**Kick-off: differential steering trainer**

Trade schools ask us for a way to show how a crawler tractor steers. Teachers draw it on a board, and students do not follow how one engine drives two tracks at different speeds. We will make a motorised desk model of a tractor's differential steering and tracked undercarriage. Expect 100 a year. It is a middle-priced product: cost matters, but not above a clear demonstration.

**What a class must see**
- Under motor power: straight running with the steering input still, a turn with one track stopped, and tracks running opposite ways. The student steers by hand, and the working gears stay in view.
- The front of one track rising as the other drops, by at least 35 mm from end to end. It stays where it is set.
- A track wheel that gives by at least 8 mm under overload, but not while both tracks pull at the rating.

**Targets**
- Travel: 0.3 N m at the input to the steering gear. Steering: 0.3 N m at the hand input.
- Track drive wheels at no more than 20 rpm in straight running.
- Our existing controller supplies 12 V pulse-width modulated DC, reversible, 2 A at most, through a 5.5 x 2.1 mm barrel plug. The drive is in the 5 W class.
- At most 420 x 240 x 180 mm, including anything that swings, to suit school shelves.
- About 1 kg, so that it can be passed round.

**Use**
- Indoors, on a table, without driving off it. It should stand by itself while a student steers.
- Students will jam a track at full power. Nothing may break or overheat.
- They push a track end with up to 10 N, steadying the model with the other hand.
- School technicians repair it with hand tools, without soldering inside it.

We are a small teaching-aid maker with a general workshop: sheet cutting, machining, printing and an electronics bench. Moulders, foundries, spring makers and catalogue suppliers are within reach.

The designer's answer:

**What the class does to the gears**

1. **Load cases.** In straight running each side takes half of the 0.3 N m, 0.15 N m. The hard case is a jammed track at full power while a student holds the steering at 0.3 N m. Decision 4 puts numbers on it.

**Steering that can be seen**

2. **Two planetary sets, one for each track.** A plain differential with brakes stops a track but cannot run the tracks opposite ways under power. Two motors can, but then electronics do the steering and no gear shows it. Here the motor turns both suns, a hand crank turns the two ring gears opposite ways, and each carrier drives a sprocket. With the crank still, the two ring reactions cancel at the crank's bevel.

3. **Teeth.** Sun, planets and ring have 24, 18 and 60 teeth of module 1, which gives 84/24 = 3.5:1. A 12-tooth crank bevel sits between two facing 20-tooth bevels, so one mesh each gives the opposite directions. Pinions of 26 teeth then drive 72 teeth on the outside of the rings, on 49 mm centres. A ring turns at 12/20 x 26/72 = 0.217 of crank speed. Stopping one track needs the ring at 0.4 of shaft speed, so the crank turns 1.85 times as fast as the main shaft.

4. **Motor.** A 25 mm gearmotor gives 100 rpm and 0.2 N m. Through 12:20 bevels that is 60 rpm and 0.33 N m, so the meshes and bores may lose a tenth. At the full 12 V the sprockets would turn at 60/3.5 = 17 rpm under load. With the tracks free, at 0.15 A, the motor would reach 100 x (1.3 - 0.15)/(1.3 - 0.4) = 128 rpm and the sprockets 22, so the controller is capped at 85%. A stall then draws 1.1 A instead of 1.3. Free, the motor runs at 100 x (1.1 - 0.15)/(1.3 - 0.4) = 106 rpm and the sprockets at 18. At the rating the motor runs at 78 rpm, the main shaft at 47 and the sprockets at 13. I size the pieces for that capped stall, where the main shaft gets 0.2 x 1.1/0.4 x 20/12 = 0.9 N m if torque follows current. Less the free current, the motor could give up to 0.2 x (1.1 - 0.15)/(0.4 - 0.15) = 0.76 N m instead of 0.54, so its stall torque has to be measured. Holding the crank at 0.3 N m lets the suns differ by 0.3/(0.217 x 2.5) = 0.55 N m, so one sun can carry (0.9 + 0.55)/2 = 0.73 N m and its sprocket 2.5 N m.

5. **The weakest tooth** is on the motor pinion. Stall puts 0.54 N m / 7.3 mm = 74 N on it, or 74/(6.5 x 1.22 x 0.27) = 35 MPa at the root. At 0.76 N m it would be 49 MPa. PETG breaks at about 45 MPa, so the bevels are printed solid, and the motor pinion needs a stronger material. The fuse only shortens the stall.

**One shaft line without ball bearings**

6. **Plain greased bores.** A 16 mm journal at 60 rpm rubs at 50 mm/s, so ball bearings would add cost for nothing. The 12 mm main shaft has a flat along its whole length. A keyed sleeve on each side of the bevel gives it round journals, so no bore runs on the flat. A screw in each end draws suns, sleeves and bevel together.

7. **The sprocket runs on the sun's hub.** The bearing reaches from 80 to 97.7 mm off centre, and the track pulls at 93 mm, inside it. The carrier is screwed to the sprocket from behind the sun, which keeps the sprocket on. Three windows show the planets.

8. **A brass hub on the motor.** At stall, a plastic bore on the motor's 4 mm D shaft would see 3 x 540/(8 x 1.32²) = 116 MPa at the edge of the flat. A turned hub with an M3 set screw takes that load, and its knurl is pressed hot into the pinion.

**Tracks that rock and give**

9. **Equalizer and axle height.** Each beam pivots 57 mm ahead of the main shaft and carries its idler 163 mm further on. A bar across the nose rocks 9° each way and moves each idler from 17.5 mm above the main shaft to 25.4 mm below. The low track reaches 71.1 mm below the main shaft, so I set the shaft at 78.5 mm. A model on its own tracks would drive off the table, so a stand carries it.

10. **Holding the bar.** A wave spring washer presses the bar with (3.2 - 2) x 40 = 48 N. I estimate 0.09 to 0.17 N m of friction against 0.07 N m of tipping from the tracks' own stretch. With both tracks pulling at the rating in reverse, the tipping can reach 0.2 N m near the end of the swing, so the bar may then run on to its stop.

11. **Recoil.** At the rating each track pulls 0.15 x 3.5 / 0.0438 = 12 N. In reverse both strands load the idler, 24 N, and the track's own stretch adds about 24 x 0.07/0.2 = 8 N. A 1.9 N/mm spring shortened by 14 mm would hold only 26 N. Shortened by 20 mm, it holds the fork against a stop screw with 38 N. The fork then has 10 mm to give.

**Frame and stand**

12. **Frame.** One piece, 232 x 125 mm and 25 mm thick apart from the crank's bridge, holds the bores of the main shaft, half shafts and crank, so their alignment is not left to assembly. Aluminium has twice the density of PETG, and this is the heaviest piece. Pockets from below core out its thick members. The stand's legs go inside its windows and take four M6 screws. On a base no wider than the frame, the model would tip at about 5 N on the grip, and full steering takes 5.8 N. So the rear feet stand 180 mm apart, under the sprockets, and the front ones 144 mm apart, between the tracks.

13. **Printed PETG.** There are 28 shapes at 100 sets a year. Moulds for 28 shapes would never pay back, and machining internal teeth and hollow beams costs hours for each set. Filament printing needs no tools and gives colour by function. It asks for 45° roofs over lying bores, 0.3 to 0.4 mm of running play, and a chosen build direction for each piece.

**Supply and lead**

14. **One soldered loom.** Socket, resettable fuse, lead and motor are joined on the bench. The socket drops into an open slot in the stand, a clip takes any pull on the lead, and a ridge in the motor's sleeve leads it back to the tags. The fuse holds 0.5 A against 0.4 A at the rating, and trips on the 1.1 A of a stall.

**Making**
- Gears: flat, or bevels on an end face; bevels solid.
- Main shaft and equalizer: lying, so that layers run along them.
- Sleeves and half shafts: upright, for round journals.
- Beams: tail down, so that the fork's guide stands upright.
- Frame: underside down, diagonally on the bed.
- Pinion hub: turned brass. Recoil springs: coiled from 1.2 mm wire.
- Bought: gearmotor, rubber tracks, nylon thrust washers, wave washer, thread-forming screws, socket, fuse and feet.

**Assembly**
1. Screw the frame to the stand first, because the motor's sleeve later blocks the front screws.
2. Bring in motor and sleeve from below. Drive the motor screws through the holes in the tail, then fit the pinion.
3. Hold the main bevel in place, push the shaft through from the left, and add the right sleeve.
4. Fit crank spindle and arm, then the half shafts with their bevels and clips.
5. Fit wave washer and equalizer, then drop in the socket.
6. Build each planetary cage on the bench. Add washer, ring, cage and end screw.
7. Assemble idler, fork, spring and beam, and mount the beams.
8. Push the idlers back, slip on the tracks, and fit the grip.

**Check against the brief**
- Straight running, one track stopped, opposite tracks, gears in view: met by the ratios and the sprockets' windows. At the rating, stopping a track takes 1.85 x 47 = 87 rpm on the crank, and 118 with the tracks free. Running the tracks opposite ways takes more, so teachers should slow the motor.
- Travel 0.3 N m: to be tested; the motor offers 0.33 before losses.
- Steering 0.3 N m: to be tested; at the rating the worst crank bevel tooth carries (0.3 + 0.55)/2 x 2.5 x 26/72 / 0.0122 = 31 N, or 15 MPa against 45.
- Drive wheels: met at the rating with the controller capped at 85%, 13 rpm in straight running against 20. With the tracks free, 106 x 0.6/3.5 = 18 is close to the limit and rests on an assumed 0.15 A, so it is to be tested, and the cap lowered if it runs over. With one track stopped, the other runs at twice that.
- Supply: met; 0.85 x 12 V x 0.4 A = 4.1 W in the 5 W class, and a stall draws 1.1 A of the 2 A.
- Size: met, 377 x 216 x 163 mm with the crank pointing back, against 420 x 240 x 180.
- Mass: missed. I estimate 1.14 kg, to be weighed. By my estimate, covers add 0.08, which makes 1.22. Question to the buyer: will 1.25 kg do?
- Track ends: met, 43 mm against 35. The low one clears the table by 7 mm, or about 6 with the play in the bar's eyes. Staying where set: to be tested, and missed when both tracks pull at the rating in reverse. Pull and stretch can tip the bar with 0.2 + 0.07 = 0.27 N m, against 0.17 of friction at best and 0.09 at worst, so washer and bar must grip over three times as hard.
- 10 N push: to be tested; the bar sees only about 8 MPa, but the screws' threads in the plastic are not worked out.
- Recoil: travel met, 10 mm against 8, with 57 N at its end. Staying out at the rating: met, 38 N against 24 + 8 = 32 N. If one track takes all the torque in reverse, the idler gives.
- Jammed track: to be tested with a cold motor, mainly how fast the fuse trips at 1.1 A. Its hold margin is also thin in a hot room. Missed once the motor is warm or slowed: a stall can then stay below the fuse's 1 A trip, so the motor needs a thermal cut-out too. It must open before the PETG round the motor softens; its place and temperature have to be worked out. The motor pinion's teeth may also break, at up to 49 MPa against 45, so that piece must change before release.
- Standing alone: not shown at full steering torque. That takes 0.3/0.052 = 5.8 N on the grip. The model weighs 11.2 N, and by my estimate its centre of mass lies at least 83 mm inside the edges of the feet. It tips at 11.2 x 83/139 = 6.7 N on the middle of the grip, and at 6.0 N on its top, which is too near 5.8 for estimated weights. The real centre of mass has to be found, and the feet set wider if it falls short.
- Hand-tool repair: met, but the main shaft and both half shafts must come out before the motor, and the motor before the stand.
- Cost: not costed; the price of a set at 100 a year has to be worked out before release.
- Other trade-offs: the gears are open and can pinch a finger. Clear covers must close off the bevels, ring gears and sprocket windows; their shape and fixing have to be worked out. The idler screw has only 4.6 mm of plastic thread, so it is seated at 0.8 N m and no more.

**Next**

The model below has no covers, no thermal cut-out, no stronger motor pinion and no stronger grip on the equalizer yet. They must be made, and tested, before its release.

design.py (build123d, millimetres) builds the pieces and their assembly, and ends with product, the parts list, where each made piece names the folder of its shop programs. Its other words: bodies: what moves as one, the first standing still; joins: how the copies of a body hold; joints: a tree, each at 0 in the pose drawn; flexible: thin and springy; stops: copies that meet at the end of a range; loops: pins that close a linkage; couples: gears, screws, belts and cables; followers: pushed along until they touch; springs: their two ends; cables: drawn only; order: each copy with the way it comes from, and how far; show: about six seconds of the product at work; pushed: stays until it is moved on; yearly: how many are made in a year; spec: the ratings, loads, sizes and flows of such a product; drives: what moves each axis. Part 1 of 2:

FILE: design.py
"""A printed desk model of a crawler tractor's drive and undercarriage.

A gearmotor turns both sun gears; a hand crank turns the two ring gears opposite ways; each planet
carrier drives a sprocket. Front is +x, left is +y, and the main shaft crosses x = 0.
"""
from math import acos, asin, atan2, cos, degrees, hypot, pi, radians, sin, tan

from build123d import *

LEFT, RIGHT = 1, -1
SIDES = (LEFT, RIGHT)
UP = (Align.CENTER, Align.CENTER, Align.MIN)
DOWN = (Align.CENTER, Align.CENTER, Align.MAX)

# Fits and screws
RUN = 0.4  # on the diameter of a running bore, greased
FINE = 0.3  # the same where journal and bore are both printed upright
PUSH = 0.3  # on the diameter of a keyed bore
SNUG = 0.2  # on the diameter of a pilot or nest
END_PLAY = 0.3
LEAD_IN = 0.5
M6, M6_CLEAR, M6_HEAD_H = 6, 6.4, 4.6
M4, M4_CLEAR, M3, M3_CLEAR = 4, 4.3, 3, 3.4
M6_PILOT, M4_PILOT, M3_PILOT = 5.1, 3.3, 2.5  # the screws form their own threads in the plastic
STAND_SCREW_L, CRANK_SCREW_L, GRIP_SCREW_L, BAR_SCREW_L, PIVOT_SCREW_L, LUG_SCREW_L, IDLER_SCREW_L = 16, 30, 45, 35, 45, 20, 25
SHIM_D, WIDE_SHIM_D, SHIM_T, SHIM_NEST, SHIM_PLAY = 18, 22, 1, 0.5, 0.2  # nylon thrust washers, DIN 988 12 x 18 and 16 x 22, half sunk in the frame
SHIM_GAP = SHIM_T - SHIM_NEST + SHIM_PLAY

# Heights and stations
AXLE_Z = 78.5  # main shaft above the table: the low track clears it by 7 with the equalizer on its stop
TRACK_Y = 93
PIVOT_X = 57
BAR_X, BAR_Z, BAR_SWING = 140, -4, 9
IDLER_REACH = 163  # track frame pivot to idler axle

CRANK_ANGLE = 102
BAR_TILT = 4.7

# Gears, all 20 degree involute
PRESSURE = radians(20)
BACKLASH = 0.25
MODULE = 1
RING_TEETH, PINION_TEETH = 72, 26
LONG_TEETH = dict(addendum=1.15, dedendum=1.4)  # this pair stays in mesh with all its bearings' play taken up
INNER_TEETH, SUN_TEETH, PLANET_TEETH, PLANETS = 60, 24, 18, 3
BEVEL_MODULE, BEVEL_TEETH, BEVEL_PINION_TEETH, BEVEL_FACE = 1.5, 20, 12, 6.5
BEVEL_BACK, BEVEL_FRONT, BEVEL_NOSE = 14.8, 6.7, 4.5  # from the cone apex
BEVEL_PINION_BACK = 16.2
STEER_X = -MODULE * (RING_TEETH + PINION_TEETH) / 2
PLANET_ORBIT = MODULE * (SUN_TEETH + PLANET_TEETH) / 2

# Frame
FRAME_H, FRAME_Y, FRAME_REAR, FRAME_FRONT, FRAME_R, FRAME_EDGE = 25, 62.5, -72, 119, 13, 1.2
FRAME_TOP = FRAME_H / 2
NOSE_FRONT, NOSE_Y, NOSE_SLOT, NOSE_SLOT_TOP = 160, 12.5, 13.5, 5.1
NOSE_PILOT_END, CHEEK_PAD_W = 122, 16
WAVE_BORE, WAVE_D, WAVE_FREE, WAVE_GAP, WAVE_RATE = 7, 12, 3.2, 2, 40  # light wave spring washer, its rate in N/mm; drawn at its fitted height
WINDOW_Y, WINDOW_FRONT, WINDOW_R = 51, 104, 1.6
BLOCK_X, BLOCK_Y = 12.5, BEVEL_BACK + SHIM_GAP  # bearing blocks and bevel pocket
MEMBER_FRONT, MEMBER_REAR, MEMBER_FLAT, MEMBER_ROOT = 36.5, 21, 14, 30  # bowed cross member
SLIT_X, SLIT_Y = 17, 35
BOSS_D = 18
CHAMBER_RELIEF, LAND_L = 1.6, 12
CORING_W, CORING_H = 10, 22  # pockets from below
CORINGS = [(-64, 19, 52), (21, 38, 59), ((WINDOW_FRONT + FRAME_FRONT) / 2, 18, 45)]  # x, and from y to y: in the tail, the cross member and the front
DRIVER_HOLE_D = 4.5  # a straight driver reaches the motor's screws through the tail
BED_ANGLE = 45
BRIDGE_L, BRIDGE_TOP, BRIDGE_UNDER = 25, 25, 18.5
BRIDGE_FOOT_Y, BRIDGE_TOP_Y, BRIDGE_SPAN_Y = 25.5, 14.5, 20
NECK_D, NECK_H = 16, 7  # the crank's bearing goes on up inside the hub of its arm
TAIL_FRONT, POCKET_REAR = STEER_X + BRIDGE_L / 2, STEER_X - 17

# Stand
FOOT_D, FOOT_TIP_D, FOOT_H, FOOT_SUNK, FOOT_INSET = 10, 8.4, 3, 1, 7  # self-adhesive rubber feet
BASE_REAR, BASE_FRONT, BASE_Y, BASE_T = -41, 154, FRAME_Y, 8
BASE_Z = FOOT_H - FOOT_SUNK
BASE_TOP = BASE_Z + BASE_T
RAIL_REAR, RAIL_FRONT, RAIL_IN = -13, 95, 45  # two rails tie the rear plate to the front one
CORING_RIB, CORING_DEPTH, CORING_ROWS = 3, 5.6, 4  # pockets under the base, narrow enough to bridge
REAR_FOOT_Y, FRONT_FOOT_Y = 90, 72  # under the sprockets, and between the tracks: full steering torque does not tip the model
FEET = [(x, side * y) for x, y in ((BASE_REAR + FOOT_INSET, REAR_FOOT_Y), (BASE_FRONT - FOOT_INSET, FRONT_FOOT_Y)) for side in SIDES]
LEG_XS, LEG_W, LEG_T, LEG_TOP, LEG_FOOT_Y, LEG_FOOT_L = (-30, 96.5), 10, 6, 11.5, 60, 10
LEG_Y = WINDOW_Y - 0.1
JACK_Z, JACK_WALL, JACK_WALL_W, JACK_WALL_TOP = 24, 3.5, 36, 31
LEAD_CLIP_L, LEAD_CLIP_W, LEAD_CLIP_TOP, LEAD_PINCH = 4, 10, 28, 2.8

# Supply: 5.5 x 2.1 barrel socket and plug
BARREL_D, BARREL_L = 5.5, 9
JACK_THREAD, JACK_THREAD_L, JACK_BODY_D, JACK_L, JACK_FLANGE_D, JACK_FLANGE_T, JACK_NUT_FLATS, JACK_NUT_T = 8, 8, 6.5, 13, 10, 2, 13, 4
PLUG_D, PLUG_BODY_L, PLUG_TAIL_D, PLUG_L, RIBS, RIB_D, RIB_T, RIB_PITCH, RIB_TAPER = 9, 18, 5.2, 27, 3, 8, 1.8, 2.8, 0.6
FUSE_D, FUSE_T, FUSE_PITCH, FUSE_WIRE, FUSE_RISE, FUSE_LEG = 7.9, 3.1, 5.1, 0.5, 8, 7.5  # radial PTC on the socket's centre tag, in open air
FUSE_X = BASE_REAR + JACK_L + FUSE_WIRE / 2

# Gearmotor, 25GA-370 face: 7 mm boss, 4 mm D shaft, two M3 at 17 mm
MOTOR_D, GEARBOX_L, CAN_D, MOTOR_L = 25, 21, 24.4, 52
MOTOR_BOSS_D, MOTOR_BOSS_L, MOTOR_SHAFT_D, MOTOR_SHAFT_L, MOTOR_FLAT, MOTOR_FLAT_L, MOTOR_SCREW_Y = 7, 2.5, 4, 12, 1.5, 8, 8.5
MOTOR_WALL, MOTOR_SCREW_L, MOTOR_TAPPED, TAG_Y, TAG_L, TAG_T = 6, 10, 5, 8, 3, 0.5
MOTOR_HUB_D, HUB_BORE, HUB_BORE_L, HUB_DRILL, HUB_DRILL_L, HUB_EDGE = 8.5, 4.02, 8.5, 3.8, 9.2, 0.3  # brass hub of the pinion
KNURL_D, KNURL_L, KNURL_GRIP, SET_SCREW_L = 7, 5, 0.04, 2.5
HUB_END = MEMBER_FRONT - MOTOR_SHAFT_L + MOTOR_FLAT_L
SET_SCREW_X = HUB_END - MOTOR_FLAT_L / 2
SLEEVE_D, SLEEVE_L, SLEEVE_END, RIDGE_D, RIDGE_R, RIDGE_FROM, RIDGE_ANGLE = 27.4, 59.5, 1.6, 7.4, 14.4, 12, -48
SLEEVE_GRIP, SLEEVE_BAND, VENT_W = 0.6, 8, 5  # a band in the mouth springs open by this much on the gearbox
LEAD_D, CORE_D, CHANNEL_W = 3.5, 1.2, 4.2
CHANNEL_FROM = 6  # the channel starts in the sleeve's wall, ahead of the ridge, to let the lead in

# Shafts and planetary sets, measured from the centre line
SHAFT_D, SHAFT_FLAT = 12, 4.2  # D section
JOURNAL_D = 16  # spacer and bush, keyed on the main shaft, give it round journals
RING_Y, RING_W, RING_WEB, HUB_D, RING_HUB = FRAME_Y + SHIM_GAP, 16, 2, 20, 8
PINION_W, CAP_D, CAP_T, CAP_PROUD = 9.6, 19, 1.5, 0.5
PINION_HEX = 13  # across the flats of the pinion's seat
CAP_Y = RING_Y + PINION_W + CAP_PROUD - CAP_T
CLIP_D, CLIP_T = 16, 1.6
CLIP_GROOVE, CLIP_THROAT, CLIP_RELIEF_D, CLIP_LUG_W, CLIP_MOUTH, KNOB_L = 8, 7, 11.6, 4.5, 12, 2.2
KNOB_Y = BEVEL_NOSE - CLIP_T - SNUG
SPROCKET_D, SPROCKET_W, SPROCKET_OUT, RECESS_D, RECESS_DEPTH = 84, 18, 101, 16, 13
SPROCKET_HUB_D, SPROCKET_LIP = 24.5, 3
POCKETS, POCKET_L, POCKET_W, POCKET_DEPTH = 26, 6.6, 4.2, 4
OVAL = [(13, 0), (13.8, 11), (17, 19.3), (22.5, 22.2), (29, 18.8), (33.6, 10), (35, 0)]  # half a sprocket window
PIN_D, PIN_SHOULDER_D, SHOULDER_H, PIN_END_D, PIN_IN = 8, 10, 3, 6, 3
CARRIER_HUB_D, CARRIER_ARM_W, CARRIER_R = 28, 13, 4
CAGE_SCREW_L, CAGE_HEAD_D, CAGE_HEAD_SUNK = 25, 6, 0.4
GEAR_OUT = SPROCKET_OUT - SPROCKET_W - SHOULDER_H - END_PLAY
CARRIER_Y, SUN_Y = RING_Y + RING_WEB + END_PLAY, RING_Y + RING_HUB + END_PLAY
CARRIER_T = SUN_Y - END_PLAY - CARRIER_Y
SUN_FLOOR, SUN_END = SPROCKET_OUT - RECESS_DEPTH, SPROCKET_OUT - SPROCKET_LIP - END_PLAY
SHAFT_END = SUN_FLOOR - LEAD_IN  # the end screws draw suns, bush, bevel and spacer together
RETAINER_D, RETAINER_T, RETAINER_SCREW_L = 15, 1.2, 12

# Crank
THROW, ARM_W, ARM_T, CRANK_H, CRANK_RECESS_D, CRANK_RECESS = 52, 20, 10, 20, 13, 4
CRANK_Z = BRIDGE_TOP + END_PLAY
ARM_TOP = CRANK_Z + CRANK_H
SOCKET_DEPTH, SPINDLE_FLATS, SKIRT_H = 14, 10, NECK_H + RUN
GRIP_D, GRIP_H, COLLAR_D, COLLAR_H = 18, 31, 15, 3.5
BUSH_D = 12

# Track frames, measured from the pivot
BEAM_L, BEAM_W, BEAM_SIDE, BEAM_RIDGE, BEAM_RIDGE_R, BEAM_TAIL = 98, 28, 12, 20.5, 16, 11.5
BEAM_RECESS_D, BEAM_RECESS, BEAM_R, BEAM_EDGE, MOUTH_D, MOUTH_L = 18, 12, 1.5, 0.8, 23.4, 5
PIVOT_BOSS_D, PIVOT_COLLAR_D, PIVOT_COLLAR_T = 19, 16, 2
PIVOT_SEAT = TRACK_Y + BEAM_W / 2 - BEAM_RECESS + END_PLAY + PIVOT_COLLAR_T
LUG_T, LUG_GAP, LUG_R, LUG_Z, BAR_PIN_Y = 4.5, 10, 6.5, -2, 69
LUG_X = BAR_X - PIVOT_X
BAR_T, BAR_END_T, BAR_H, BAR_EDGE, BAR_EYE = 10, 7, 12, 1.5, (9, 7.4)
BAR_END_Y = BAR_PIN_Y - 2 * LUG_R
FORK_D, FORK_H, FORK_GAP, FORK_THROAT, FORK_TIP, FORK_CONE, SHANK_D = 23, 15, 13.8, 48.5, 11, 6, 17
FORK_NECK, SPOT_Y = 59.5, 10.5
SHANK_IN, RECOIL, SPRING_SEAT = 40, 10, 4
SPRING_D, SPRING_WIRE, SPRING_COILS, SPRING_FREE, SPRING_FITTED = 11, 1.2, 12, 60, 40  # 38 N on the stop, 57 N recoiled
STOP_X, STOP_SCREW_L = 74, 25  # forward stop of the fork
SPRING_X = BEAM_L - SHANK_IN + SPRING_SEAT - SPRING_FITTED
IDLER_D, IDLER_W, IDLER_BOSS_D, IDLER_BOSS_H, GROOVE_W, GROOVE_DEPTH = 86, 12, 16, 0.5, 4.2, 4

# Track
LINKS, BAND_W, BAND_T, TRACK_W, PAD_H, PAD_L, TAB_L, TAB_T = 68, 20, 1.8, 26, 0.9, 7.2, 6.3, 2.3
HORN_L, HORN_W, HORN_H = 4.4, 3.2, 3.2
PAD_W, PAD_CORNER, TAB_R, LINK_PIN_W = 19, 2.8, 0.8, 1.2
DIMPLES, DIMPLE_D, DIMPLE_PITCH, RELIEF = 5, 1.2, 3.5, 0.4  # the moulded pattern, and its depth
TIE_W, TIE_PITCH, FLUTE_W, FLUTE_Y = 0.7, 2.4, 0.8, 3.5


def polar(radius, angle):
    return radius * cos(angle), radius * sin(angle)


def beam_angle(side):
    """Rise of a track frame in degrees, with its pin in the eye of the tilted equalizer."""
    pin_z = BAR_Z + side * BAR_PIN_Y * tan(radians(BAR_TILT))
    return degrees(asin(pin_z / hypot(LUG_X, LUG_Z)) - atan2(LUG_Z, LUG_X))


def idler_centre(side):
    """x and z of an idler axle from the main shaft."""
    x, z = polar(IDLER_REACH, radians(beam_angle(side)))
    return PIVOT_X + x, z


# ---------------------------------------------------------------- shared sketches

def tooth_edges(module, teeth, root, tip, thinning, centre=0.0):
    """Both flanks and the tip of one involute tooth, from root to root."""
    base = module * teeth / 2 * cos(PRESSURE)

    def flank(radius, hand):
        roll = acos(min(base / radius, 1))
        half = (pi / 2 - thinning / module) / teeth + tan(PRESSURE) - PRESSURE - tan(roll) + roll
        return polar(radius, centre + hand * half)

    start = max(base, root)
    edges = [Edge.make_three_point_arc(flank(tip, -1), polar(tip, centre), flank(tip, 1))]
    for hand in (-1, 1):
        edges.append(Edge.make_three_point_arc(*(flank(r, hand) for r in (start, 0.6 * start + 0.4 * tip, tip))))
        if root < start:
            edges.append(Edge.make_line(flank(root, hand), flank(start, hand)))
    return edges, flank(root, -1), flank(root, 1)


def spur_face(teeth, addendum=1.0, dedendum=1.25, thinning=BACKLASH / 2):
    """Outline of a spur gear with a tooth on +x."""
    root, tip, step = MODULE * (teeth / 2 - dedendum), MODULE * (teeth / 2 + addendum), 2 * pi / teeth
    row = [tooth_edges(MODULE, teeth, root, tip, thinning, k * step) for k in range(teeth)]
    lands = [Edge.make_line(row[k - 1][2], row[k][1]) for k in range(teeth)]
    face = Face(Wire([edge for tooth in row for edge in tooth[0]] + lands))
    return face if face.normal_at().Z > 0 else -face


def bevel_point(teeth, mate, height, scale_to=1.0):
    """(radius, distance from the apex) of a point on the back cone, height modules above the pitch cone."""
    cone = atan2(teeth, mate)
    return (scale_to * BEVEL_MODULE * (teeth / 2 + height * cos(cone)), scale_to * BEVEL_MODULE * (mate / 2 - height * sin(cone)))


BEVEL_TOE = 1 - BEVEL_FACE / (BEVEL_MODULE * hypot(BEVEL_TEETH, BEVEL_PINION_TEETH) / 2)


def bevel_gap(teeth, mate):
    """The room between two straight bevel teeth, centred on +x; the apex is the origin, the gear lies toward +z."""
    cone = atan2(teeth, mate)
    virtual = teeth / cos(cone)
    pitch = BEVEL_MODULE * virtual / 2
    root, tip, half = pitch - 1.25 * BEVEL_MODULE, pitch + 1.2 * BEVEL_MODULE, pi / virtual
    edges = [edge for hand in (-1, 1) for edge in tooth_edges(BEVEL_MODULE, virtual, root, tip, BACKLASH / 2, hand * half)[0]
             if abs(atan2(edge.center().Y, edge.center().X)) < half - 1e-6]
    ends = sorted((v for edge in edges for v in (edge @ 0, edge @ 1)), key=lambda v: v.length)
    outline = Wire([*edges, Edge.make_line(*ends[:2]), Edge.make_line(*ends[-2:])])
    back_cone = Plane((0, 0, BEVEL_MODULE * mate / 2 + pitch * sin(cone)), x_dir=(cos(cone), 0, -sin(cone)), z_dir=(sin(cone), 0, cos(cone)))
    heel = outline.moved(back_cone.location)
    return Solid.make_loft([heel.transform_geometry(Matrix([[f, 0, 0, 0], [0, f, 0, 0], [0, 0, f, 0], [0, 0, 0, 1]])) for f in (BEVEL_TOE - 0.1, 1.1)], ruled=True)


def d_face(diameter=SHAFT_D, flat=SHAFT_FLAT, play=0.0):
    """A round section with one flat toward -x."""
    with BuildSketch() as section:
        Circle((diameter + play) / 2)
        with Locations((-flat - play / 2, 0)):
            Rectangle(diameter, diameter, align=(Align.MAX, Align.CENTER), mode=Mode.SUBTRACT)
    return section.sketch


def two_flat_face(diameter, across, play=0.0):
    """A round section with flats toward +y and -y."""
    with BuildSketch() as section:
        Circle((diameter + play) / 2)
        Rectangle(2 * diameter, across + play, mode=Mode.INTERSECT)
    return section.sketch


def roof(diameter):
    """The cut-off teardrop over a lying bore."""
    r = diameter / 2
    foot, top = polar(r, pi / 4), r + END_PLAY
    half = foot[0] + foot[1] - top
    return Face(Wire.make_polygon([(0, 0), foot, (half, top), (-half, top), (-foot[0], foot[1])]))


def bore(diameter, start, end, plane=Plane.XY, lead=(LEAD_IN, LEAD_IN)):
    """Cutter for a hole along the plane's normal, with a lead-in at each end that has one."""
    r, way = diameter / 2, 1 if end > start else -1
    points = [(0, start), (r + lead[0], start), (r, start + way * lead[0]), (r, end - way * lead[1]), (r + lead[1], end), (0, end)]
    outline = Wire.make_polygon([(x, 0, z) for x, z in dict.fromkeys(points)])
    return Solid.revolve(Face(outline), 360, Axis.Z).moved(plane.location)


def lying_bore(diameter, x, start, end, lead=(LEAD_IN, LEAD_IN)):
    """Cutter for a bore along y; a 45 degree roof lets it print clean."""
    top = Solid.extrude(roof(diameter).moved(Plane.XZ.offset(-start).location * Pos(x, 0)), (0, end - start, 0))
    return bore(diameter, start, end, across(x), lead) + top


def across(x, z=0.0):
    """Plane of a hole that runs along +y."""
    return Plane((x, 0, z), x_dir=(1, 0, 0), z_dir=(0, 1, 0))


def along(y=0.0, z=0.0):
    """Plane of a hole that runs along +x."""
    return Plane((0, y, z), x_dir=(0, 1, 0), z_dir=(1, 0, 0))


def rim(part, z, radius):
    """The circular edges of that radius at height z."""
    return [e for e in part.edges().filter_by(GeomType.CIRCLE) if abs(e.radius - radius) < 1e-3 and abs(e.arc_center.Z - z) < 1e-3]


def both_sides(half):
    """A closed outline from its half on +y."""
    return [*half, *[(x, -y) for x, y in reversed(half) if y]]


# ---------------------------------------------------------------- frame and stand

def frame_body():
    with BuildPart() as frame:
        with BuildSketch(Plane.XY.offset(-FRAME_TOP)) as plan:
            with Locations(((FRAME_REAR + FRAME_FRONT) / 2, 0)):
                RectangleRounded(FRAME_FRONT - FRAME_REAR, 2 * FRAME_Y, FRAME_R)
            with Locations((FRAME_FRONT, 0)):
                Rectangle(NOSE_FRONT - FRAME_FRONT, 2 * NOSE_Y, align=(Align.MIN, Align.CENTER))
            # motor window
            Polygon(*both_sides([(WINDOW_FRONT, WINDOW_Y), (MEMBER_ROOT, WINDOW_Y), (MEMBER_FRONT, MEMBER_FLAT)]), align=None, mode=Mode.SUBTRACT)
            # gear window, round the bearing blocks
            Polygon(*both_sides([(MEMBER_REAR, MEMBER_FLAT), (SLIT_X, SLIT_Y), (BLOCK_X, SLIT_Y), (BLOCK_X, BLOCK_Y), (-BLOCK_X, BLOCK_Y),
                                 (-BLOCK_X, WINDOW_Y), (TAIL_FRONT, WINDOW_Y)]), align=None, mode=Mode.SUBTRACT)
            fillet([v for v in plan.vertices() if abs(v.Y) < WINDOW_Y + 1 and abs(abs(v.Y) - FRAME_Y + FRAME_R) > 0.1], WINDOW_R)
        extrude(amount=FRAME_H)
        chamfer(frame.edges().group_by(Axis.Z)[-1], FRAME_EDGE)
        chamfer(frame.edges().group_by(Axis.Z)[0], LEAD_IN)
        # pocket for the steering bevels, and the crank bridge over it
        with Locations((POCKET_REAR, 0, 0)):
            Box(TAIL_FRONT - POCKET_REAR + FRAME_EDGE, 2 * BLOCK_Y, FRAME_H, align=(Align.MIN, Align.CENTER, Align.CENTER), mode=Mode.SUBTRACT)
        with BuildSketch(Plane.YZ.offset(TAIL_FRONT)):
            foot = FRAME_TOP - FRAME_EDGE
            half = [(BRIDGE_TOP_Y, BRIDGE_TOP), (BRIDGE_FOOT_Y, FRAME_TOP), (BRIDGE_FOOT_Y, foot), (BRIDGE_SPAN_Y, foot), (BRIDGE_SPAN_Y, BRIDGE_UNDER - BRIDGE_SPAN_Y + BLOCK_Y), (BLOCK_Y, BRIDGE_UNDER)]
            Polygon(*[(-y, z) for y, z in half], *reversed(half), align=None)
        extrude(amount=-BRIDGE_L)
        with Locations((STEER_X, 0, BRIDGE_TOP)):
            Cylinder(NECK_D / 2, NECK_H, align=UP)
        chamfer(rim(frame, BRIDGE_TOP + NECK_H, NECK_D / 2), END_PLAY)
        add(bore(SHAFT_D + FINE, BRIDGE_UNDER, BRIDGE_TOP + NECK_H, Plane((STEER_X, 0, 0)), (LEAD_IN, END_PLAY)), mode=Mode.SUBTRACT)
        # the thick members are cored out from below, clear of all bores; a gable lets the pockets print clean
        eaves = CORING_H - CORING_W / 2
        for x, start, end in CORINGS:
            for side in SIDES:
                with BuildSketch(Plane.XZ.offset(side * start)):
                    with Locations((x, -FRAME_TOP)):
                        Polygon((-CORING_W / 2, 0), (CORING_W / 2, 0), (CORING_W / 2, eaves), (0, CORING_H), (-CORING_W / 2, eaves), align=None)
                extrude(amount=side * (end - start), mode=Mode.SUBTRACT)
        # motor seat: pinion bearing, pilot for the motor's boss, two counterbored screws
        with BuildSketch(Plane.YZ.offset(MEMBER_REAR + FRAME_EDGE)):
            Circle(BOSS_D / 2)
        extrude(amount=BEVEL_PINION_BACK + END_PLAY - MEMBER_REAR - FRAME_EDGE)
        add(bore(MOTOR_HUB_D + RUN, BEVEL_PINION_BACK + END_PLAY, MEMBER_FRONT - MOTOR_BOSS_L, along(), (LEAD_IN, 0)), mode=Mode.SUBTRACT)
        add(bore(MOTOR_BOSS_D + PUSH, MEMBER_FRONT - MOTOR_BOSS_L, MEMBER_FRONT, along(), (0, LEAD_IN)), mode=Mode.SUBTRACT)
        for side in SIDES:
            add(bore(2 * M3, BLOCK_X, MEMBER_FRONT - MOTOR_WALL, along(side * MOTOR_SCREW_Y), (0, 0)), mode=Mode.SUBTRACT)
            add(bore(M3_CLEAR, BLOCK_X, MEMBER_FRONT, along(side * MOTOR_SCREW_Y), (0, 0)), mode=Mode.SUBTRACT)
            add(bore(DRIVER_HOLE_D, FRAME_REAR, POCKET_REAR, along(side * MOTOR_SCREW_Y), (END_PLAY, 0)), mode=Mode.SUBTRACT)
        with Locations((MEMBER_FRONT, 0, 0)):  # the motor's shaft comes up through this slot, and the key for the set screw
            Box(MEMBER_FRONT - SET_SCREW_X + M3, MOTOR_SHAFT_D + 1, FRAME_TOP, align=(Align.MAX, Align.CENTER, Align.MAX), mode=Mode.SUBTRACT)
        for side in SIDES:
            # each shaft bears at both ends of its bore, with a grease chamber between them
            for x, journal, shim, inner_nest in ((0, JOURNAL_D, WIDE_SHIM_D, side == LEFT), (STEER_X, SHAFT_D, SHIM_D, True)):
                inner, outer = BLOCK_Y + SHIM_NEST * inner_nest, FRAME_Y - SHIM_NEST
                add(lying_bore(journal + RUN, x, side * inner, side * outer), mode=Mode.SUBTRACT)
                add(lying_bore(journal + RUN + CHAMBER_RELIEF, x, side * (BLOCK_Y + LAND_L), side * (FRAME_Y - LAND_L), (0, 0)), mode=Mode.SUBTRACT)
                for start, end in ((BLOCK_Y, inner), (FRAME_Y, outer)):  # nests for the thrust washers
                    if start != end:
                        add(bore(shim + SNUG, side * start, side * end, across(x), (0, 0)), mode=Mode.SUBTRACT)
            # the screws of the track frame pivots and of the stand form their threads in the rails
            add(bore(M6_PILOT, side * WINDOW_Y, side * FRAME_Y, across(PIVOT_X), (END_PLAY, LEAD_IN)), mode=Mode.SUBTRACT)
            for x in LEG_XS:
                add(bore(M6_PILOT, side * WINDOW_Y, side * FRAME_Y, across(x), (LEAD_IN, 0)), mode=Mode.SUBTRACT)
        # equalizer slot; its screw is threaded in both cheeks, so it cannot draw them together
        with BuildSketch(Plane.XZ):
            with Locations((BAR_X, NOSE_SLOT_TOP - FRAME_H / 2)):
                SlotOverall(FRAME_H, NOSE_SLOT, rotation=90)
        extrude(amount=NOSE_Y, both=True, mode=Mode.SUBTRACT)
        # a pad on each cheek: the bar bears on the rear one, and the wave washer lies in a nest in the front one
        with BuildSketch(Plane.XZ):
            for way, face in ((-1, BAR_T / 2), (1, BAR_T / 2 + SNUG)):
                pad = [(face + LEAD_IN, -FRAME_TOP), (face, LEAD_IN - FRAME_TOP), (face, NOSE_SLOT_TOP), (NOSE_SLOT, NOSE_SLOT_TOP), (NOSE_SLOT, -FRAME_TOP)]
                Polygon(*[(BAR_X + way * x, z) for x, z in pad[::-way]], align=None)
        extrude(amount=CHEEK_PAD_W / 2, both=True)
        with BuildSketch(Plane.YZ.offset(BAR_X)):
            with Locations((0, BAR_Z - FRAME_TOP / 2)):
                SlotCenterToCenter(FRAME_TOP, WAVE_D + SNUG, rotation=90)
        extrude(amount=BAR_T / 2 + WAVE_GAP, mode=Mode.SUBTRACT)
        add(bore(M6_PILOT, BAR_X, NOSE_FRONT, along(0, BAR_Z), (0, LEAD_IN)), mode=Mode.SUBTRACT)
        add(bore(M6_PILOT, NOSE_PILOT_END, BAR_X, along(0, BAR_Z), (0, 0)), mode=Mode.SUBTRACT)
    return frame.part


def make_frame():
    """The frame as it lies in the printer: it is longer than the bed's side, so it goes corner to corner."""
    body = frame_body()
    with BuildPart() as frame:
        add(body, rotation=(0, 0, BED_ANGLE))
    return frame.part


def make_stand():
    seat = AXLE_Z - FRAME_TOP
    with BuildPart() as stand:
        with BuildSketch(Plane.XY.offset(BASE_Z)) as plan:
            # an arm at each corner carries a foot
            arm, front, rear = 2 * FOOT_INSET, FRONT_FOOT_Y + FOOT_INSET, REAR_FOOT_Y + FOOT_INSET
            Polygon(*both_sides([(BASE_FRONT, front), (BASE_FRONT - arm, front), (BASE_FRONT - arm, BASE_Y),
                                 (BASE_REAR + arm, BASE_Y), (BASE_REAR + arm, rear), (BASE_REAR, rear)]), align=None)
            Polygon(*both_sides([(RAIL_FRONT, RAIL_IN), (RAIL_REAR, RAIL_IN)]), align=None, mode=Mode.SUBTRACT)
            fillet(plan.vertices(), WINDOW_R)
        extrude(amount=BASE_T)
        chamfer(stand.edges().filter_by(Plane.XY), LEAD_IN)
        # the underside is cored out between the legs and feet
        with BuildSketch(Plane.XY.offset(BASE_Z)):
            with Locations((sum(LEG_XS) / 2, 0)):
                with GridLocations(0, RAIL_IN + BASE_Y, 1, 2):
                    RectangleRounded(LEG_XS[1] - LEG_XS[0] - LEG_W - 2 * CORING_RIB, CORING_W, WINDOW_R)
            with Locations(((RAIL_FRONT + BASE_FRONT) / 2, 0)):
                with GridLocations(CORING_W + CORING_RIB, 0, CORING_ROWS, 1):
                    RectangleRounded(CORING_W, 2 * RAIL_IN, WINDOW_R)
            with Locations(((BASE_REAR + RAIL_REAR) / 2, 0)):
                RectangleRounded(CORING_W, 2 * RAIL_IN, WINDOW_R)
        extrude(amount=CORING_DEPTH, mode=Mode.SUBTRACT)
        with Locations(*[(x, y, BASE_Z) for x, y in FEET]):
            Cylinder((FOOT_D + SNUG) / 2, FOOT_SUNK, align=UP, mode=Mode.SUBTRACT)
        # four splayed legs: a tab inside the frame, a shoulder under its rail
        for x in LEG_XS:
            with BuildSketch(Plane.YZ.offset(x)):
                with BuildLine():
                    inner, top = LEG_Y - LEG_T, AXLE_Z + LEG_TOP
                    Polyline((inner, top - LEG_T), (inner, seat - LEG_T), (LEG_FOOT_Y - LEG_FOOT_L, BASE_TOP), (LEG_FOOT_Y, BASE_TOP),
                             (WINDOW_Y + LEG_T / 2, seat), (LEG_Y, seat), (LEG_Y, top), (LEG_Y - 2, top))
                    RadiusArc((LEG_Y - 2, top), (inner, top - LEG_T), -LEG_T - 1)
                make_face()
                mirror(about=Plane.YZ)
            extrude(amount=LEG_W / 2, both=True)
            for side in SIDES:
                add(bore(M6_CLEAR, side * inner, side * LEG_Y, across(x, AXLE_Z), (0, 0)), mode=Mode.SUBTRACT)
        # the supply socket drops into a slot in this wall, ready wired and with its nut on
        with BuildSketch(Plane.YZ.offset(BASE_REAR)):
            Polygon(*[(y, z) for z, y in both_sides([(BASE_Z + LEAD_IN, JACK_WALL_W / 2), (BASE_TOP, JACK_WALL_W / 2), (JACK_WALL_TOP, JACK_FLANGE_D)])], align=None)
            with Locations((0, JACK_WALL_TOP)):
                SlotCenterToCenter(2 * (JACK_WALL_TOP - JACK_Z), JACK_THREAD + SNUG, rotation=90, mode=Mode.SUBTRACT)
                Rectangle(JACK_FLANGE_D / 2 ** 0.5, JACK_FLANGE_D / 2 ** 0.5, rotation=45, mode=Mode.SUBTRACT)
        extrude(amount=JACK_WALL, dir=(1, 0, 0))
        # the lead is pressed down a slit into this clip, which keeps a pull off the socket's tags
        with Locations((RAIL_REAR - LEAD_IN, 0, BASE_TOP)):
            Box(LEAD_CLIP_L - LEAD_IN, LEAD_CLIP_W, LEAD_CLIP_TOP - BASE_TOP, align=(Align.MAX, Align.CENTER, Align.MIN))
        with BuildSketch(Plane.YZ.offset(RAIL_REAR)):
            with Locations((0, JACK_Z)):
                Circle(LEAD_D / 2)
                Rectangle(LEAD_PINCH, LEAD_CLIP_TOP, align=(Align.CENTER, Align.MIN))
        extrude(amount=-LEAD_CLIP_L, mode=Mode.SUBTRACT)
    return stand.part


# ---------------------------------------------------------------- gears and shafts

def side_bevel(nose):
    """A side bevel whose hub ends at nose, measured from the cone's apex."""
    point = lambda height, f=1.0: bevel_point(BEVEL_TEETH, BEVEL_PINION_TEETH, height, f)
    heel, toe = point(-1.4), point(-1.4, BEVEL_TOE)
    with BuildPart() as bevel:
        with BuildSketch(Plane.XZ):
            Polygon((0, BEVEL_FRONT), (toe[0], BEVEL_FRONT), point(1, BEVEL_TOE), point(1), heel,
                    (heel[0], BEVEL_BACK - LEAD_IN), (heel[0] - LEAD_IN, BEVEL_BACK), (0, BEVEL_BACK), align=None)
        revolve(axis=Axis.Z)
        gap = bevel_gap(BEVEL_TEETH, BEVEL_PINION_TEETH)
        with PolarLocations(0, BEVEL_TEETH):
            add(gap, mode=Mode.SUBTRACT)
        with Locations((0, 0, nose)):
            Cylinder(JOURNAL_D / 2, BEVEL_BACK - nose, align=UP)
        extrude(d_face(play=PUSH), amount=BEVEL_BACK, mode=Mode.SUBTRACT)
        chamfer(bevel.faces().sort_by(Axis.Z)[-1].inner_wires()[0].edges(), LEAD_IN)
    return bevel.part


def make_bevel():
    return side_bevel(BEVEL_FRONT)


def make_steering_bevel():
    """Its hub stands just proud of the teeth, so that the clip slides in over them."""
    return side_bevel(BEVEL_NOSE)


def bevel_pinion(back):
    """The toothed head that the motor pinion and the crank spindle share."""
    point = lambda height, f=1.0: bevel_point(BEVEL_PINION_TEETH, BEVEL_TEETH, height, f)
    heel, toe = point(-1.4), point(1, BEVEL_TOE)
    with BuildPart() as head:
        with BuildSketch(Plane.XZ):
            Polygon((0, toe[1]), toe, point(1), heel, (heel[0], back), (0, back), align=None)
        revolve(axis=Axis.Z)
        gap = bevel_gap(BEVEL_PINION_TEETH, BEVEL_TEETH)
        with PolarLocations(0, BEVEL_PINION_TEETH, start_angle=180 / BEVEL_PINION_TEETH):
            add(gap, mode=Mode.SUBTRACT)
    return head.part


def make_motor_pinion():
    with BuildPart() as pinion:
        add(bevel_pinion(BEVEL_PINION_BACK))
        add(bore(KNURL_D - KNURL_GRIP, BEVEL_PINION_BACK, BEVEL_PINION_BACK - KNURL_L - LEAD_IN, lead=(END_PLAY, 0)), mode=Mode.SUBTRACT)
    return pinion.part


def make_pinion_hub():
    """Takes the motor's torque by a set screw on the shaft's flat, and runs in the frame's boss; its straight knurl is melted into the pinion."""
    point = HUB_DRILL / 2 / tan(radians(59))
    with BuildPart() as hub:
        with Locations((0, 0, BEVEL_PINION_BACK)):
            Cylinder(MOTOR_HUB_D / 2, HUB_END - BEVEL_PINION_BACK, align=UP)
            Cylinder(KNURL_D / 2, KNURL_L, align=DOWN)
        chamfer(rim(hub, HUB_END, MOTOR_HUB_D / 2) + rim(hub, BEVEL_PINION_BACK - KNURL_L, KNURL_D / 2), HUB_EDGE)
        add(bore(HUB_BORE, HUB_END, HUB_END - HUB_BORE_L, lead=(HUB_EDGE, 0)), mode=Mode.SUBTRACT)
        with Locations((0, 0, HUB_END - HUB_DRILL_L)):
            Cylinder(HUB_DRILL / 2, HUB_DRILL_L, align=UP, mode=Mode.SUBTRACT)
            Cone(0, HUB_DRILL / 2, point, align=DOWN, mode=Mode.SUBTRACT)
        add(bore(M3, -MOTOR_HUB_D, 0, along(0, SET_SCREW_X), (0, 0)), mode=Mode.SUBTRACT)
    return hub.part


def make_crank_spindle():
    back, shoulder, top = BRIDGE_UNDER - SHIM_T - SHIM_PLAY, CRANK_Z + SKIRT_H, CRANK_Z + SOCKET_DEPTH
    with BuildPart() as spindle:
        add(bevel_pinion(back))
        with Locations((0, 0, back)):
            Cylinder(SHAFT_D / 2, shoulder - back, align=UP)
        with BuildSketch(Plane.XY.offset(shoulder)):  # flats for the crank arm
            add(two_flat_face(SHAFT_D, SPINDLE_FLATS))
        extrude(amount=top - shoulder)
        chamfer(spindle.edges().group_by(Axis.Z)[-1], LEAD_IN)
        # the screw passes the flats and bites in the full round below them, which ties the layers together
        add(bore(M6_CLEAR, shoulder, top, lead=(0, 0)), mode=Mode.SUBTRACT)
        add(bore(M6_PILOT, ARM_TOP - CRANK_RECESS - CRANK_SCREW_L - 1, shoulder, lead=(0, LEAD_IN)), mode=Mode.SUBTRACT)
    return spindle.part


def make_main_shaft():
    """Its flat drives the bevel, the suns and the two journals; nothing runs on it."""
    with BuildPart() as shaft:
        extrude(d_face(), amount=SHAFT_END, both=True)
        chamfer(shaft.edges().filter_by(Plane.XY), LEAD_IN)
        for side in SIDES:  # pilots for the sprocket retainers
            add(bore(M4_PILOT, side * (SHAFT_END - RETAINER_SCREW_L - 2), side * SHAFT_END, lead=(0, LEAD_IN)), mode=Mode.SUBTRACT)
    return shaft.part


def journal(length):
    """A round sleeve on the main shaft's flat: it runs in the frame, and a ring gear runs on its end."""
    with BuildPart() as sleeve:
        Cylinder(JOURNAL_D / 2, length, align=UP)
        extrude(d_face(play=PUSH), amount=length, mode=Mode.SUBTRACT)
        chamfer(sleeve.edges().filter_by(Plane.XY), END_PLAY)
    return sleeve.part


def make_shaft_spacer():
    """From the main bevel to the right sun."""
    return journal(BEVEL_FRONT + SUN_Y)


def make_shaft_bush():
    """From the main bevel to the left sun."""
    return journal(SUN_Y - BEVEL_BACK)


def make_sun():
    """Its hollow hub is the sprocket's journal, and reaches past the middle of the track."""
    floor, end = SUN_FLOOR - SUN_Y, SUN_END - SUN_Y
    with BuildPart() as sun:
        extrude(spur_face(SUN_TEETH), amount=GEAR_OUT - SUN_Y)
        Cylinder(HUB_D / 2, end, align=UP)
        chamfer(rim(sun, end, HUB_D / 2), LEAD_IN)
        add(bore(RECESS_D, floor, end, lead=(0, 0)), mode=Mode.SUBTRACT)
        extrude(d_face(play=SNUG), amount=floor, mode=Mode.SUBTRACT)
        chamfer(sun.faces().sort_by(Axis.Z)[0].inner_wires()[0].edges(), LEAD_IN)
    return sun.part


def make_planet():
    with BuildPart() as planet:
        extrude(spur_face(PLANET_TEETH), amount=GEAR_OUT - SUN_Y)
        add(bore(PIN_D + RUN, 0, GEAR_OUT - SUN_Y), mode=Mode.SUBTRACT)
    return planet.part


def make_carrier():
    """Screwed to the sprocket through its three planet pins; it lies behind the sun, and so keeps the sprocket on."""
    shoulder = GEAR_OUT + END_PLAY - CARRIER_Y
    with BuildPart() as carrier:
        with BuildSketch() as spider:
            Circle(CARRIER_HUB_D / 2)
            with PolarLocations(PLANET_ORBIT / 2, PLANETS):
                SlotCenterToCenter(PLANET_ORBIT, CARRIER_ARM_W)
            fillet([v for v in spider.vertices() if abs(hypot(v.X, v.Y) - CARRIER_HUB_D / 2) < 1e-3], CARRIER_R)
        extrude(amount=CARRIER_T)
        with PolarLocations(PLANET_ORBIT, PLANETS):
            Cylinder(PIN_D / 2, shoulder, align=UP)
            Cylinder(PIN_END_D / 2, shoulder + PIN_IN, align=UP)
        chamfer(rim(carrier, shoulder + PIN_IN, PIN_END_D / 2), END_PLAY)
        add(bore(HUB_D + RUN, 0, CARRIER_T, lead=(END_PLAY, 0)), mode=Mode.SUBTRACT)
        countersunk = bore(M3_CLEAR, 0, shoulder + PIN_IN, lead=((CAGE_HEAD_D - M3_CLEAR) / 2 + CAGE_HEAD_SUNK, 0))
        with PolarLocations(PLANET_ORBIT, PLANETS):
            add(countersunk, mode=Mode.SUBTRACT)
    return carrier.part


def make_ring_gear():
    with BuildPart() as ring:
        extrude(spur_face(RING_TEETH, **LONG_TEETH), amount=RING_W)
        with BuildSketch(Plane.XY.offset(RING_WEB)):
            add(spur_face(INNER_TEETH, addendum=1.25, dedendum=0.8, thinning=-BACKLASH / 2), rotation=180 / INNER_TEETH)
        extrude(amount=RING_W, mode=Mode.SUBTRACT)
        Cylinder(HUB_D / 2, RING_HUB, align=UP)
        chamfer(rim(ring, RING_HUB, HUB_D / 2), END_PLAY)
        add(bore(JOURNAL_D + FINE, 0, RING_HUB, lead=(LEAD_IN, END_PLAY)), mode=Mode.SUBTRACT)
    return ring.part


def make_steering_pinion():
    with BuildPart() as pinion:
        extrude(spur_face(PINION_TEETH, **LONG_TEETH), amount=PINION_W)
        with BuildSketch():
            RegularPolygon((PINION_HEX + SNUG) / 2, 6, major_radius=False)
        extrude(amount=PINION_W, mode=Mode.SUBTRACT)
        chamfer(pinion.faces().sort_by(Axis.Z)[0].inner_wires()[0].edges(), END_PLAY)
        with Locations((0, 0, PINION_W)):  # countersunk seat for the shaft's head
            Cylinder((CAP_D + RUN) / 2, CAP_T - CAP_PROUD - RUN / 2, align=DOWN, mode=Mode.SUBTRACT)
        with Locations((0, 0, CAP_Y - RING_Y + RUN / 2)):
            Cone(SHAFT_D / 2, (CAP_D + RUN) / 2, (CAP_D + RUN - SHAFT_D) / 2, align=DOWN, mode=Mode.SUBTRACT)
    return pinion.part


def make_steering_shaft():
    """From the inner end: knob, groove for the clip, flat for the bevel, round journal, hexagon for the pinion, head. It widens by 45 degree cones only."""
    r, neck, hexagon, cap = SHAFT_D / 2, CLIP_GROOVE / 2, PINION_HEX / 2 / cos(pi / 6), CAP_D / 2
    tip, top = KNOB_Y - KNOB_L, CAP_Y + CAP_T
    with BuildPart() as shaft:
        with BuildSketch(Plane.XZ):
            Polygon((0, tip), (r - LEAD_IN, tip), (r, tip + LEAD_IN), (r, KNOB_Y), (neck, KNOB_Y), (neck, BEVEL_NOSE), (r, BEVEL_NOSE + r - neck),
                    (r, RING_Y), (cap, RING_Y + cap - r), (cap, CAP_Y), (0, CAP_Y), align=None)
        revolve(axis=Axis.Z)
        with BuildSketch():
            RegularPolygon(hexagon, 6)
        extrude(amount=CAP_Y, mode=Mode.INTERSECT)
        with BuildSketch(Plane.XZ):
            Polygon((0, CAP_Y + r - cap), (r, CAP_Y + r - cap), (cap, CAP_Y), (cap, top - END_PLAY), (cap - END_PLAY, top), (0, top), align=None)
        revolve(axis=Axis.Z)
        with BuildSketch(Plane.XZ):
            Polygon((-SHAFT_FLAT, 0), (-SHAFT_FLAT, BEVEL_BACK), (-cap, BEVEL_BACK + cap - SHAFT_FLAT), (-cap, 0), align=None)
        extrude(amount=r, both=True, mode=Mode.SUBTRACT)
    return shaft.part


def make_e_clip():
    """Three lugs on a springy bow; it opens toward -x."""
    r, throat = (CLIP_GROOVE + SNUG) / 2, CLIP_THROAT / 2
    barb = r * cos(asin(throat / r))
    with BuildPart() as clip:
        with BuildSketch():
            Circle(CLIP_D / 2)
            Circle(CLIP_RELIEF_D / 2, mode=Mode.SUBTRACT)
            with Locations((r / 2, 0)):  # middle lug
                Rectangle(CLIP_RELIEF_D / 2 - r / 4, CLIP_LUG_W, align=(Align.MIN, Align.CENTER))
            Rectangle(CLIP_LUG_W, CLIP_RELIEF_D + 1, align=(Align.MAX, Align.CENTER))  # end lugs
            Circle(r, mode=Mode.SUBTRACT)
            Polygon(*both_sides([(-barb, throat), (-barb - LEAD_IN, throat), (-CLIP_D / 2, CLIP_MOUTH / 2)]), align=None, mode=Mode.SUBTRACT)
        extrude(amount=CLIP_T)
    return clip.part

def make_sprocket():
    """The outer face lies on z = 0, the hub toward -z."""
    with BuildPart() as sprocket:
        with BuildSketch():
            Circle(SPROCKET_D / 2)
            with BuildLine(mode=Mode.PRIVATE) as oval:
                Spline(*OVAL, *[(x, -y) for x, y in OVAL[-2:0:-1]], periodic=True)
            with PolarLocations(0, PLANETS, start_angle=180 / PLANETS):
                add(Face(oval.wire()), mode=Mode.SUBTRACT)
        extrude(amount=-SPROCKET_W)
        chamfer(sprocket.edges().filter_by(Plane.XY), LEAD_IN)
        # pockets for the track's horns
        with Locations((0, 0, TRACK_Y - SPROCKET_OUT)):
            with PolarLocations(SPROCKET_D / 2, POCKETS):
                Box(2 * POCKET_DEPTH, POCKET_L, POCKET_W, mode=Mode.SUBTRACT)
        # hub, and sockets for the carrier's pins and their screws
        inner = -SPROCKET_W - SHOULDER_H
        with Locations((0, 0, -SPROCKET_W)):
            Cylinder(SPROCKET_HUB_D / 2, SHOULDER_H, align=DOWN)
            with PolarLocations(PLANET_ORBIT, PLANETS):
                Cylinder(PIN_SHOULDER_D / 2, SHOULDER_H, align=DOWN)
        socket = bore(PIN_END_D + SNUG, inner, inner + PIN_IN + END_PLAY, lead=(END_PLAY, 0))
        pilot = bore(M3_PILOT, inner + PIN_IN + END_PLAY, CARRIER_Y + CAGE_SCREW_L + 2 - SPROCKET_OUT, lead=(END_PLAY, 0))
        with PolarLocations(PLANET_ORBIT, PLANETS):
            add([socket, pilot], mode=Mode.SUBTRACT)
        add(bore(HUB_D + FINE, inner, -SPROCKET_LIP, lead=(END_PLAY, 0)), mode=Mode.SUBTRACT)  # runs on the sun's hub
        add(bore(RECESS_D, -SPROCKET_LIP, 0, lead=(0, END_PLAY)), mode=Mode.SUBTRACT)
    return sprocket.part


# ---------------------------------------------------------------- crank and motor sleeve

def make_crank_arm():
    with BuildPart() as arm:
        with BuildSketch(Plane.XY.offset(CRANK_H)):
            with Locations((THROW / 2, 0)):
                SlotCenterToCenter(THROW, ARM_W)
        extrude(amount=-ARM_T)
        chamfer(arm.edges().group_by(Axis.Z)[-1], 1)
        Cylinder(ARM_W / 2, CRANK_H - ARM_T, align=UP)
        extrude(two_flat_face(SHAFT_D, SPINDLE_FLATS, PUSH), amount=SOCKET_DEPTH, mode=Mode.SUBTRACT)
        add(bore(NECK_D + 2 * RUN, 0, SKIRT_H, lead=(0, 0)), mode=Mode.SUBTRACT)  # clears the bridge's neck
        chamfer(arm.edges().group_by(Axis.Z)[0], END_PLAY)
        chamfer(arm.faces().filter_by(Plane.XY).filter_by_position(Axis.Z, SKIRT_H - 0.1, SKIRT_H + 0.1)[0].inner_wires()[0].edges(), END_PLAY)
        with Locations((0, 0, CRANK_H)):
            CounterBoreHole(M6_CLEAR / 2, CRANK_RECESS_D / 2, CRANK_RECESS)
        with Locations((THROW, 0, CRANK_H)):
            Hole(M6_PILOT / 2)
    return arm.part


def make_grip():
    with BuildPart() as grip:
        Cylinder(GRIP_D / 2, GRIP_H, align=UP)
        chamfer(grip.edges().filter_by(GeomType.CIRCLE), LEAD_IN)
        add(bore(BUSH_D + RUN, 0, GRIP_H), mode=Mode.SUBTRACT)
    return grip.part


def make_grip_bush():
    length = GRIP_H + LEAD_IN
    with BuildPart() as bush:
        Cylinder(BUSH_D / 2, length, align=UP)  # the screw clamps this sleeve
        with Locations((0, 0, length)):
            Cylinder(COLLAR_D / 2, COLLAR_H, align=UP)
        chamfer(rim(bush, 0, BUSH_D / 2) + rim(bush, length + COLLAR_H, COLLAR_D / 2), END_PLAY)
        Hole(M6_CLEAR / 2)
    return bush.part


def make_motor_sleeve():
    """Open at z = 0; the ridge on +x takes the lead back from the motor's tags."""
    with BuildPart() as sleeve:
        Cylinder(SLEEVE_D / 2, SLEEVE_L, align=UP)
        chamfer(rim(sleeve, SLEEVE_L, SLEEVE_D / 2), END_PLAY)
        with Locations((RIDGE_R, 0, RIDGE_FROM)):
            Cylinder(RIDGE_D / 2, SLEEVE_L - RIDGE_FROM, align=UP)
        add(bore(MOTOR_D - SLEEVE_GRIP, 0, SLEEVE_BAND, lead=(LEAD_IN, (SLEEVE_GRIP + PUSH) / 2)), mode=Mode.SUBTRACT)
        add(bore(MOTOR_D + PUSH, SLEEVE_BAND, SLEEVE_L - SLEEVE_END, lead=(0, 0)), mode=Mode.SUBTRACT)
        with BuildSketch(Plane.XY.offset(CHANNEL_FROM)):  # lead channel
            with Locations((RIDGE_R - CHANNEL_W / 2, 0)):
                SlotCenterToCenter(CHANNEL_W, CHANNEL_W)
        extrude(amount=SLEEVE_L - SLEEVE_END - CHANNEL_FROM, mode=Mode.SUBTRACT)
        # a slit along the underside makes the sleeve a spring clip, and lets the motor's heat out
        with BuildSketch(Plane.YZ.rotated((0, 0, -90 - RIDGE_ANGLE))):
            SlotOverall(2 * (SLEEVE_L - SLEEVE_END - LEAD_IN), VENT_W, rotation=90)
        extrude(amount=SLEEVE_D, mode=Mode.SUBTRACT)
    return sleeve.part


# ---------------------------------------------------------------- undercarriage

def make_left_beam():
    """The pivot is the origin; the lugs point to -y."""
    with BuildPart() as beam:
        with BuildSketch(Plane.YZ.offset(-BEAM_TAIL)) as section:
            y = BEAM_W / 2
            Polygon((-y, -BEAM_SIDE), (y, -BEAM_SIDE), (y, BEAM_SIDE), (0, BEAM_RIDGE), (-y, BEAM_SIDE), align=None)
            fillet(section.vertices().sort_by(Axis.Y)[-1], BEAM_RIDGE_R)
            fillet([v for v in section.vertices() if abs(abs(v.X) - y) < 1e-6], BEAM_R)
        extrude(amount=BEAM_TAIL + BEAM_L)
        chamfer(beam.faces().sort_by(Axis.X)[-1].edges() + beam.faces().sort_by(Axis.X)[0].edges(), BEAM_EDGE)
        # pivot boss: round in front, flush with the tail
        boss = FRAME_Y + END_PLAY - TRACK_Y
        with BuildSketch(Plane.XZ.offset(-boss)) as outline:
            Circle(PIVOT_BOSS_D / 2)
            Rectangle(BEAM_TAIL, PIVOT_BOSS_D, align=(Align.MAX, Align.CENTER))
            chamfer(outline.vertices().group_by(Axis.X)[0], BEAM_EDGE)
        extrude(amount=boss)
        # twin lugs for the equalizer: the screw is threaded in both, so it cannot pinch the bar
        pin_y = BAR_PIN_Y - TRACK_Y
        for start in (LUG_X + LUG_GAP / 2, LUG_X - LUG_GAP / 2 - LUG_T):
            with BuildSketch(Plane.YZ.offset(start)):
                with Locations((pin_y, LUG_Z)):
                    Circle(LUG_R)
                    Rectangle(-pin_y - y, 2 * LUG_R, align=(Align.MIN, Align.CENTER))
                    Circle(M6_PILOT / 2, mode=Mode.SUBTRACT)
            extrude(amount=LUG_T)
        roots = beam.edges().filter_by(Axis.Z).filter_by(lambda e: abs(e.center().Y + y) < 1e-3 and abs(e.length - 2 * LUG_R) < 1e-3)
        fillet(roots, BEAM_R)
        # pivot: the bore's roof points forward, which is up in the printer, and seats the bush like a vee
        add(lying_bore(BUSH_D + RUN, 0, boss, y - BEAM_RECESS, (END_PLAY, END_PLAY)), rotation=(0, 90, 0), mode=Mode.SUBTRACT)
        add(bore(BEAM_RECESS_D, y - BEAM_RECESS, y, across(0), (0, END_PLAY)), mode=Mode.SUBTRACT)
        # guide for the fork's shank with a flared mouth, and the spring's pocket
        with BuildSketch(Plane.YZ.offset(BEAM_L)):
            add(two_flat_face(SHANK_D, FORK_H, RUN))
        extrude(amount=-SHANK_IN - RECOIL, mode=Mode.SUBTRACT)
        with BuildSketch(Plane.YZ.offset(BEAM_L)):
            add(two_flat_face(MOUTH_D, FORK_H + 2 * LEAD_IN, RUN))
        with BuildSketch(Plane.YZ.offset(BEAM_L - MOUTH_L)):
            add(two_flat_face(SHANK_D, FORK_H, RUN))
        loft(mode=Mode.SUBTRACT)
        floor = BEAM_L - SHANK_IN - RECOIL
        add(bore(SPRING_D + 1, SPRING_X, floor, along(), (0, (SHANK_D + RUN - SPRING_D - 1) / 2)), mode=Mode.SUBTRACT)
        # the stop screw comes from below, and is threaded in the guide's floor and roof
        add(bore(M4_PILOT, -BEAM_SIDE, STOP_SCREW_L + 2 - BEAM_SIDE, Plane((STOP_X, 0, 0)), (LEAD_IN, 0)), mode=Mode.SUBTRACT)
    return beam.part


def make_right_beam():
    with BuildPart() as beam:
        add(mirror(make_left_beam(), about=Plane.XZ, mode=Mode.PRIVATE))
    return beam.part


def make_pivot_bush():
    """Stands on the frame's side; the beam swings on it, behind its collar."""
    length = PIVOT_SEAT - FRAME_Y
    with BuildPart() as bush:
        Cylinder(BUSH_D / 2, length, align=UP)
        with Locations((0, 0, length)):
            Cylinder(PIVOT_COLLAR_D / 2, PIVOT_COLLAR_T, align=DOWN)
        chamfer(rim(bush, 0, BUSH_D / 2) + rim(bush, length, PIVOT_COLLAR_D / 2), END_PLAY)
        Hole(M6_CLEAR / 2)
    return bush.part


def make_fork():
    """The idler axle is the origin; the screw's head lies on +y."""
    tail = BEAM_L - SHANK_IN - IDLER_REACH
    with BuildPart() as fork:
        with BuildSketch():
            Polygon((tail, 0), (FORK_TIP, 0), (FORK_TIP, FORK_D / 2), (FORK_CONE - FORK_NECK, FORK_D / 2), (-FORK_NECK, SHANK_D / 2), (tail, SHANK_D / 2), align=None)
        revolve(axis=Axis.X)
        with BuildSketch(Plane.XZ):
            with Locations((FORK_TIP + tail, 0)):
                SlotOverall(-2 * tail, FORK_H)
        extrude(amount=FORK_D, both=True, mode=Mode.INTERSECT)
        chamfer(fork.faces().sort_by(Axis.X)[0].edges(), LEAD_IN)
        with Locations((-FORK_THROAT, 0, 0)):
            Box(IDLER_REACH, FORK_GAP, FORK_D, align=(Align.MIN, Align.CENTER, Align.CENTER), mode=Mode.SUBTRACT)
        add(bore(M6_PILOT, -FORK_D, 0, across(0), (0, 0)), mode=Mode.SUBTRACT)
        add(bore(M6_CLEAR, 0, FORK_D, across(0), (0, 0)), mode=Mode.SUBTRACT)
        add(bore(2 * M6 + RUN, SPOT_Y, FORK_D, across(0), (0, 0)), mode=Mode.SUBTRACT)
        add(bore(SPRING_D + RUN, tail, tail + SPRING_SEAT, along(), (0, 0)), mode=Mode.SUBTRACT)  # spring seat
        # the rear end of this slot rests on the stop screw, so that the spring's preload stays out of the track
        slot = M4 + RECOIL + 1
        with BuildSketch():
            with Locations((STOP_X - M4 / 2 + slot / 2 - IDLER_REACH, 0)):
                SlotOverall(slot, M4 + 2 * RUN)
        extrude(amount=FORK_H, both=True, mode=Mode.SUBTRACT)
    return fork.part


def make_recoil_spring():
    with BuildPart() as spring:
        Cylinder(SPRING_D / 2, SPRING_FITTED, align=UP)
        Hole(SPRING_D / 2 - SPRING_WIRE)
    return spring.part


def make_idler():
    """The groove's middle is z = 0; the boss points outward."""
    r, half, groove = IDLER_D / 2, IDLER_W / 2, GROOVE_W / 2
    with BuildPart() as idler:
        with BuildSketch(Plane.XZ):
            Polygon((0, -half), (r, -half), (r, -groove), (r - GROOVE_DEPTH, -groove), (r - GROOVE_DEPTH, groove), (r, groove), (r, half),
                    (IDLER_BOSS_D / 2, half), (IDLER_BOSS_D / 2 - IDLER_BOSS_H, half + IDLER_BOSS_H), (0, half + IDLER_BOSS_H), align=None)
        revolve(axis=Axis.Z)
        chamfer(rim(idler, -half, r) + rim(idler, half, r), LEAD_IN)
        add(bore(BUSH_D + RUN, -half, half + IDLER_BOSS_H), mode=Mode.SUBTRACT)
    return idler.part


def make_idler_bush():
    """The axle screw passes through it, forms its thread in the far prong and clamps it between the prongs."""
    with BuildPart() as bush:
        Cylinder(BUSH_D / 2, FORK_GAP)
        Hole(M6_CLEAR / 2)
        chamfer(bush.edges().filter_by(GeomType.CIRCLE), END_PLAY)
    return bush.part
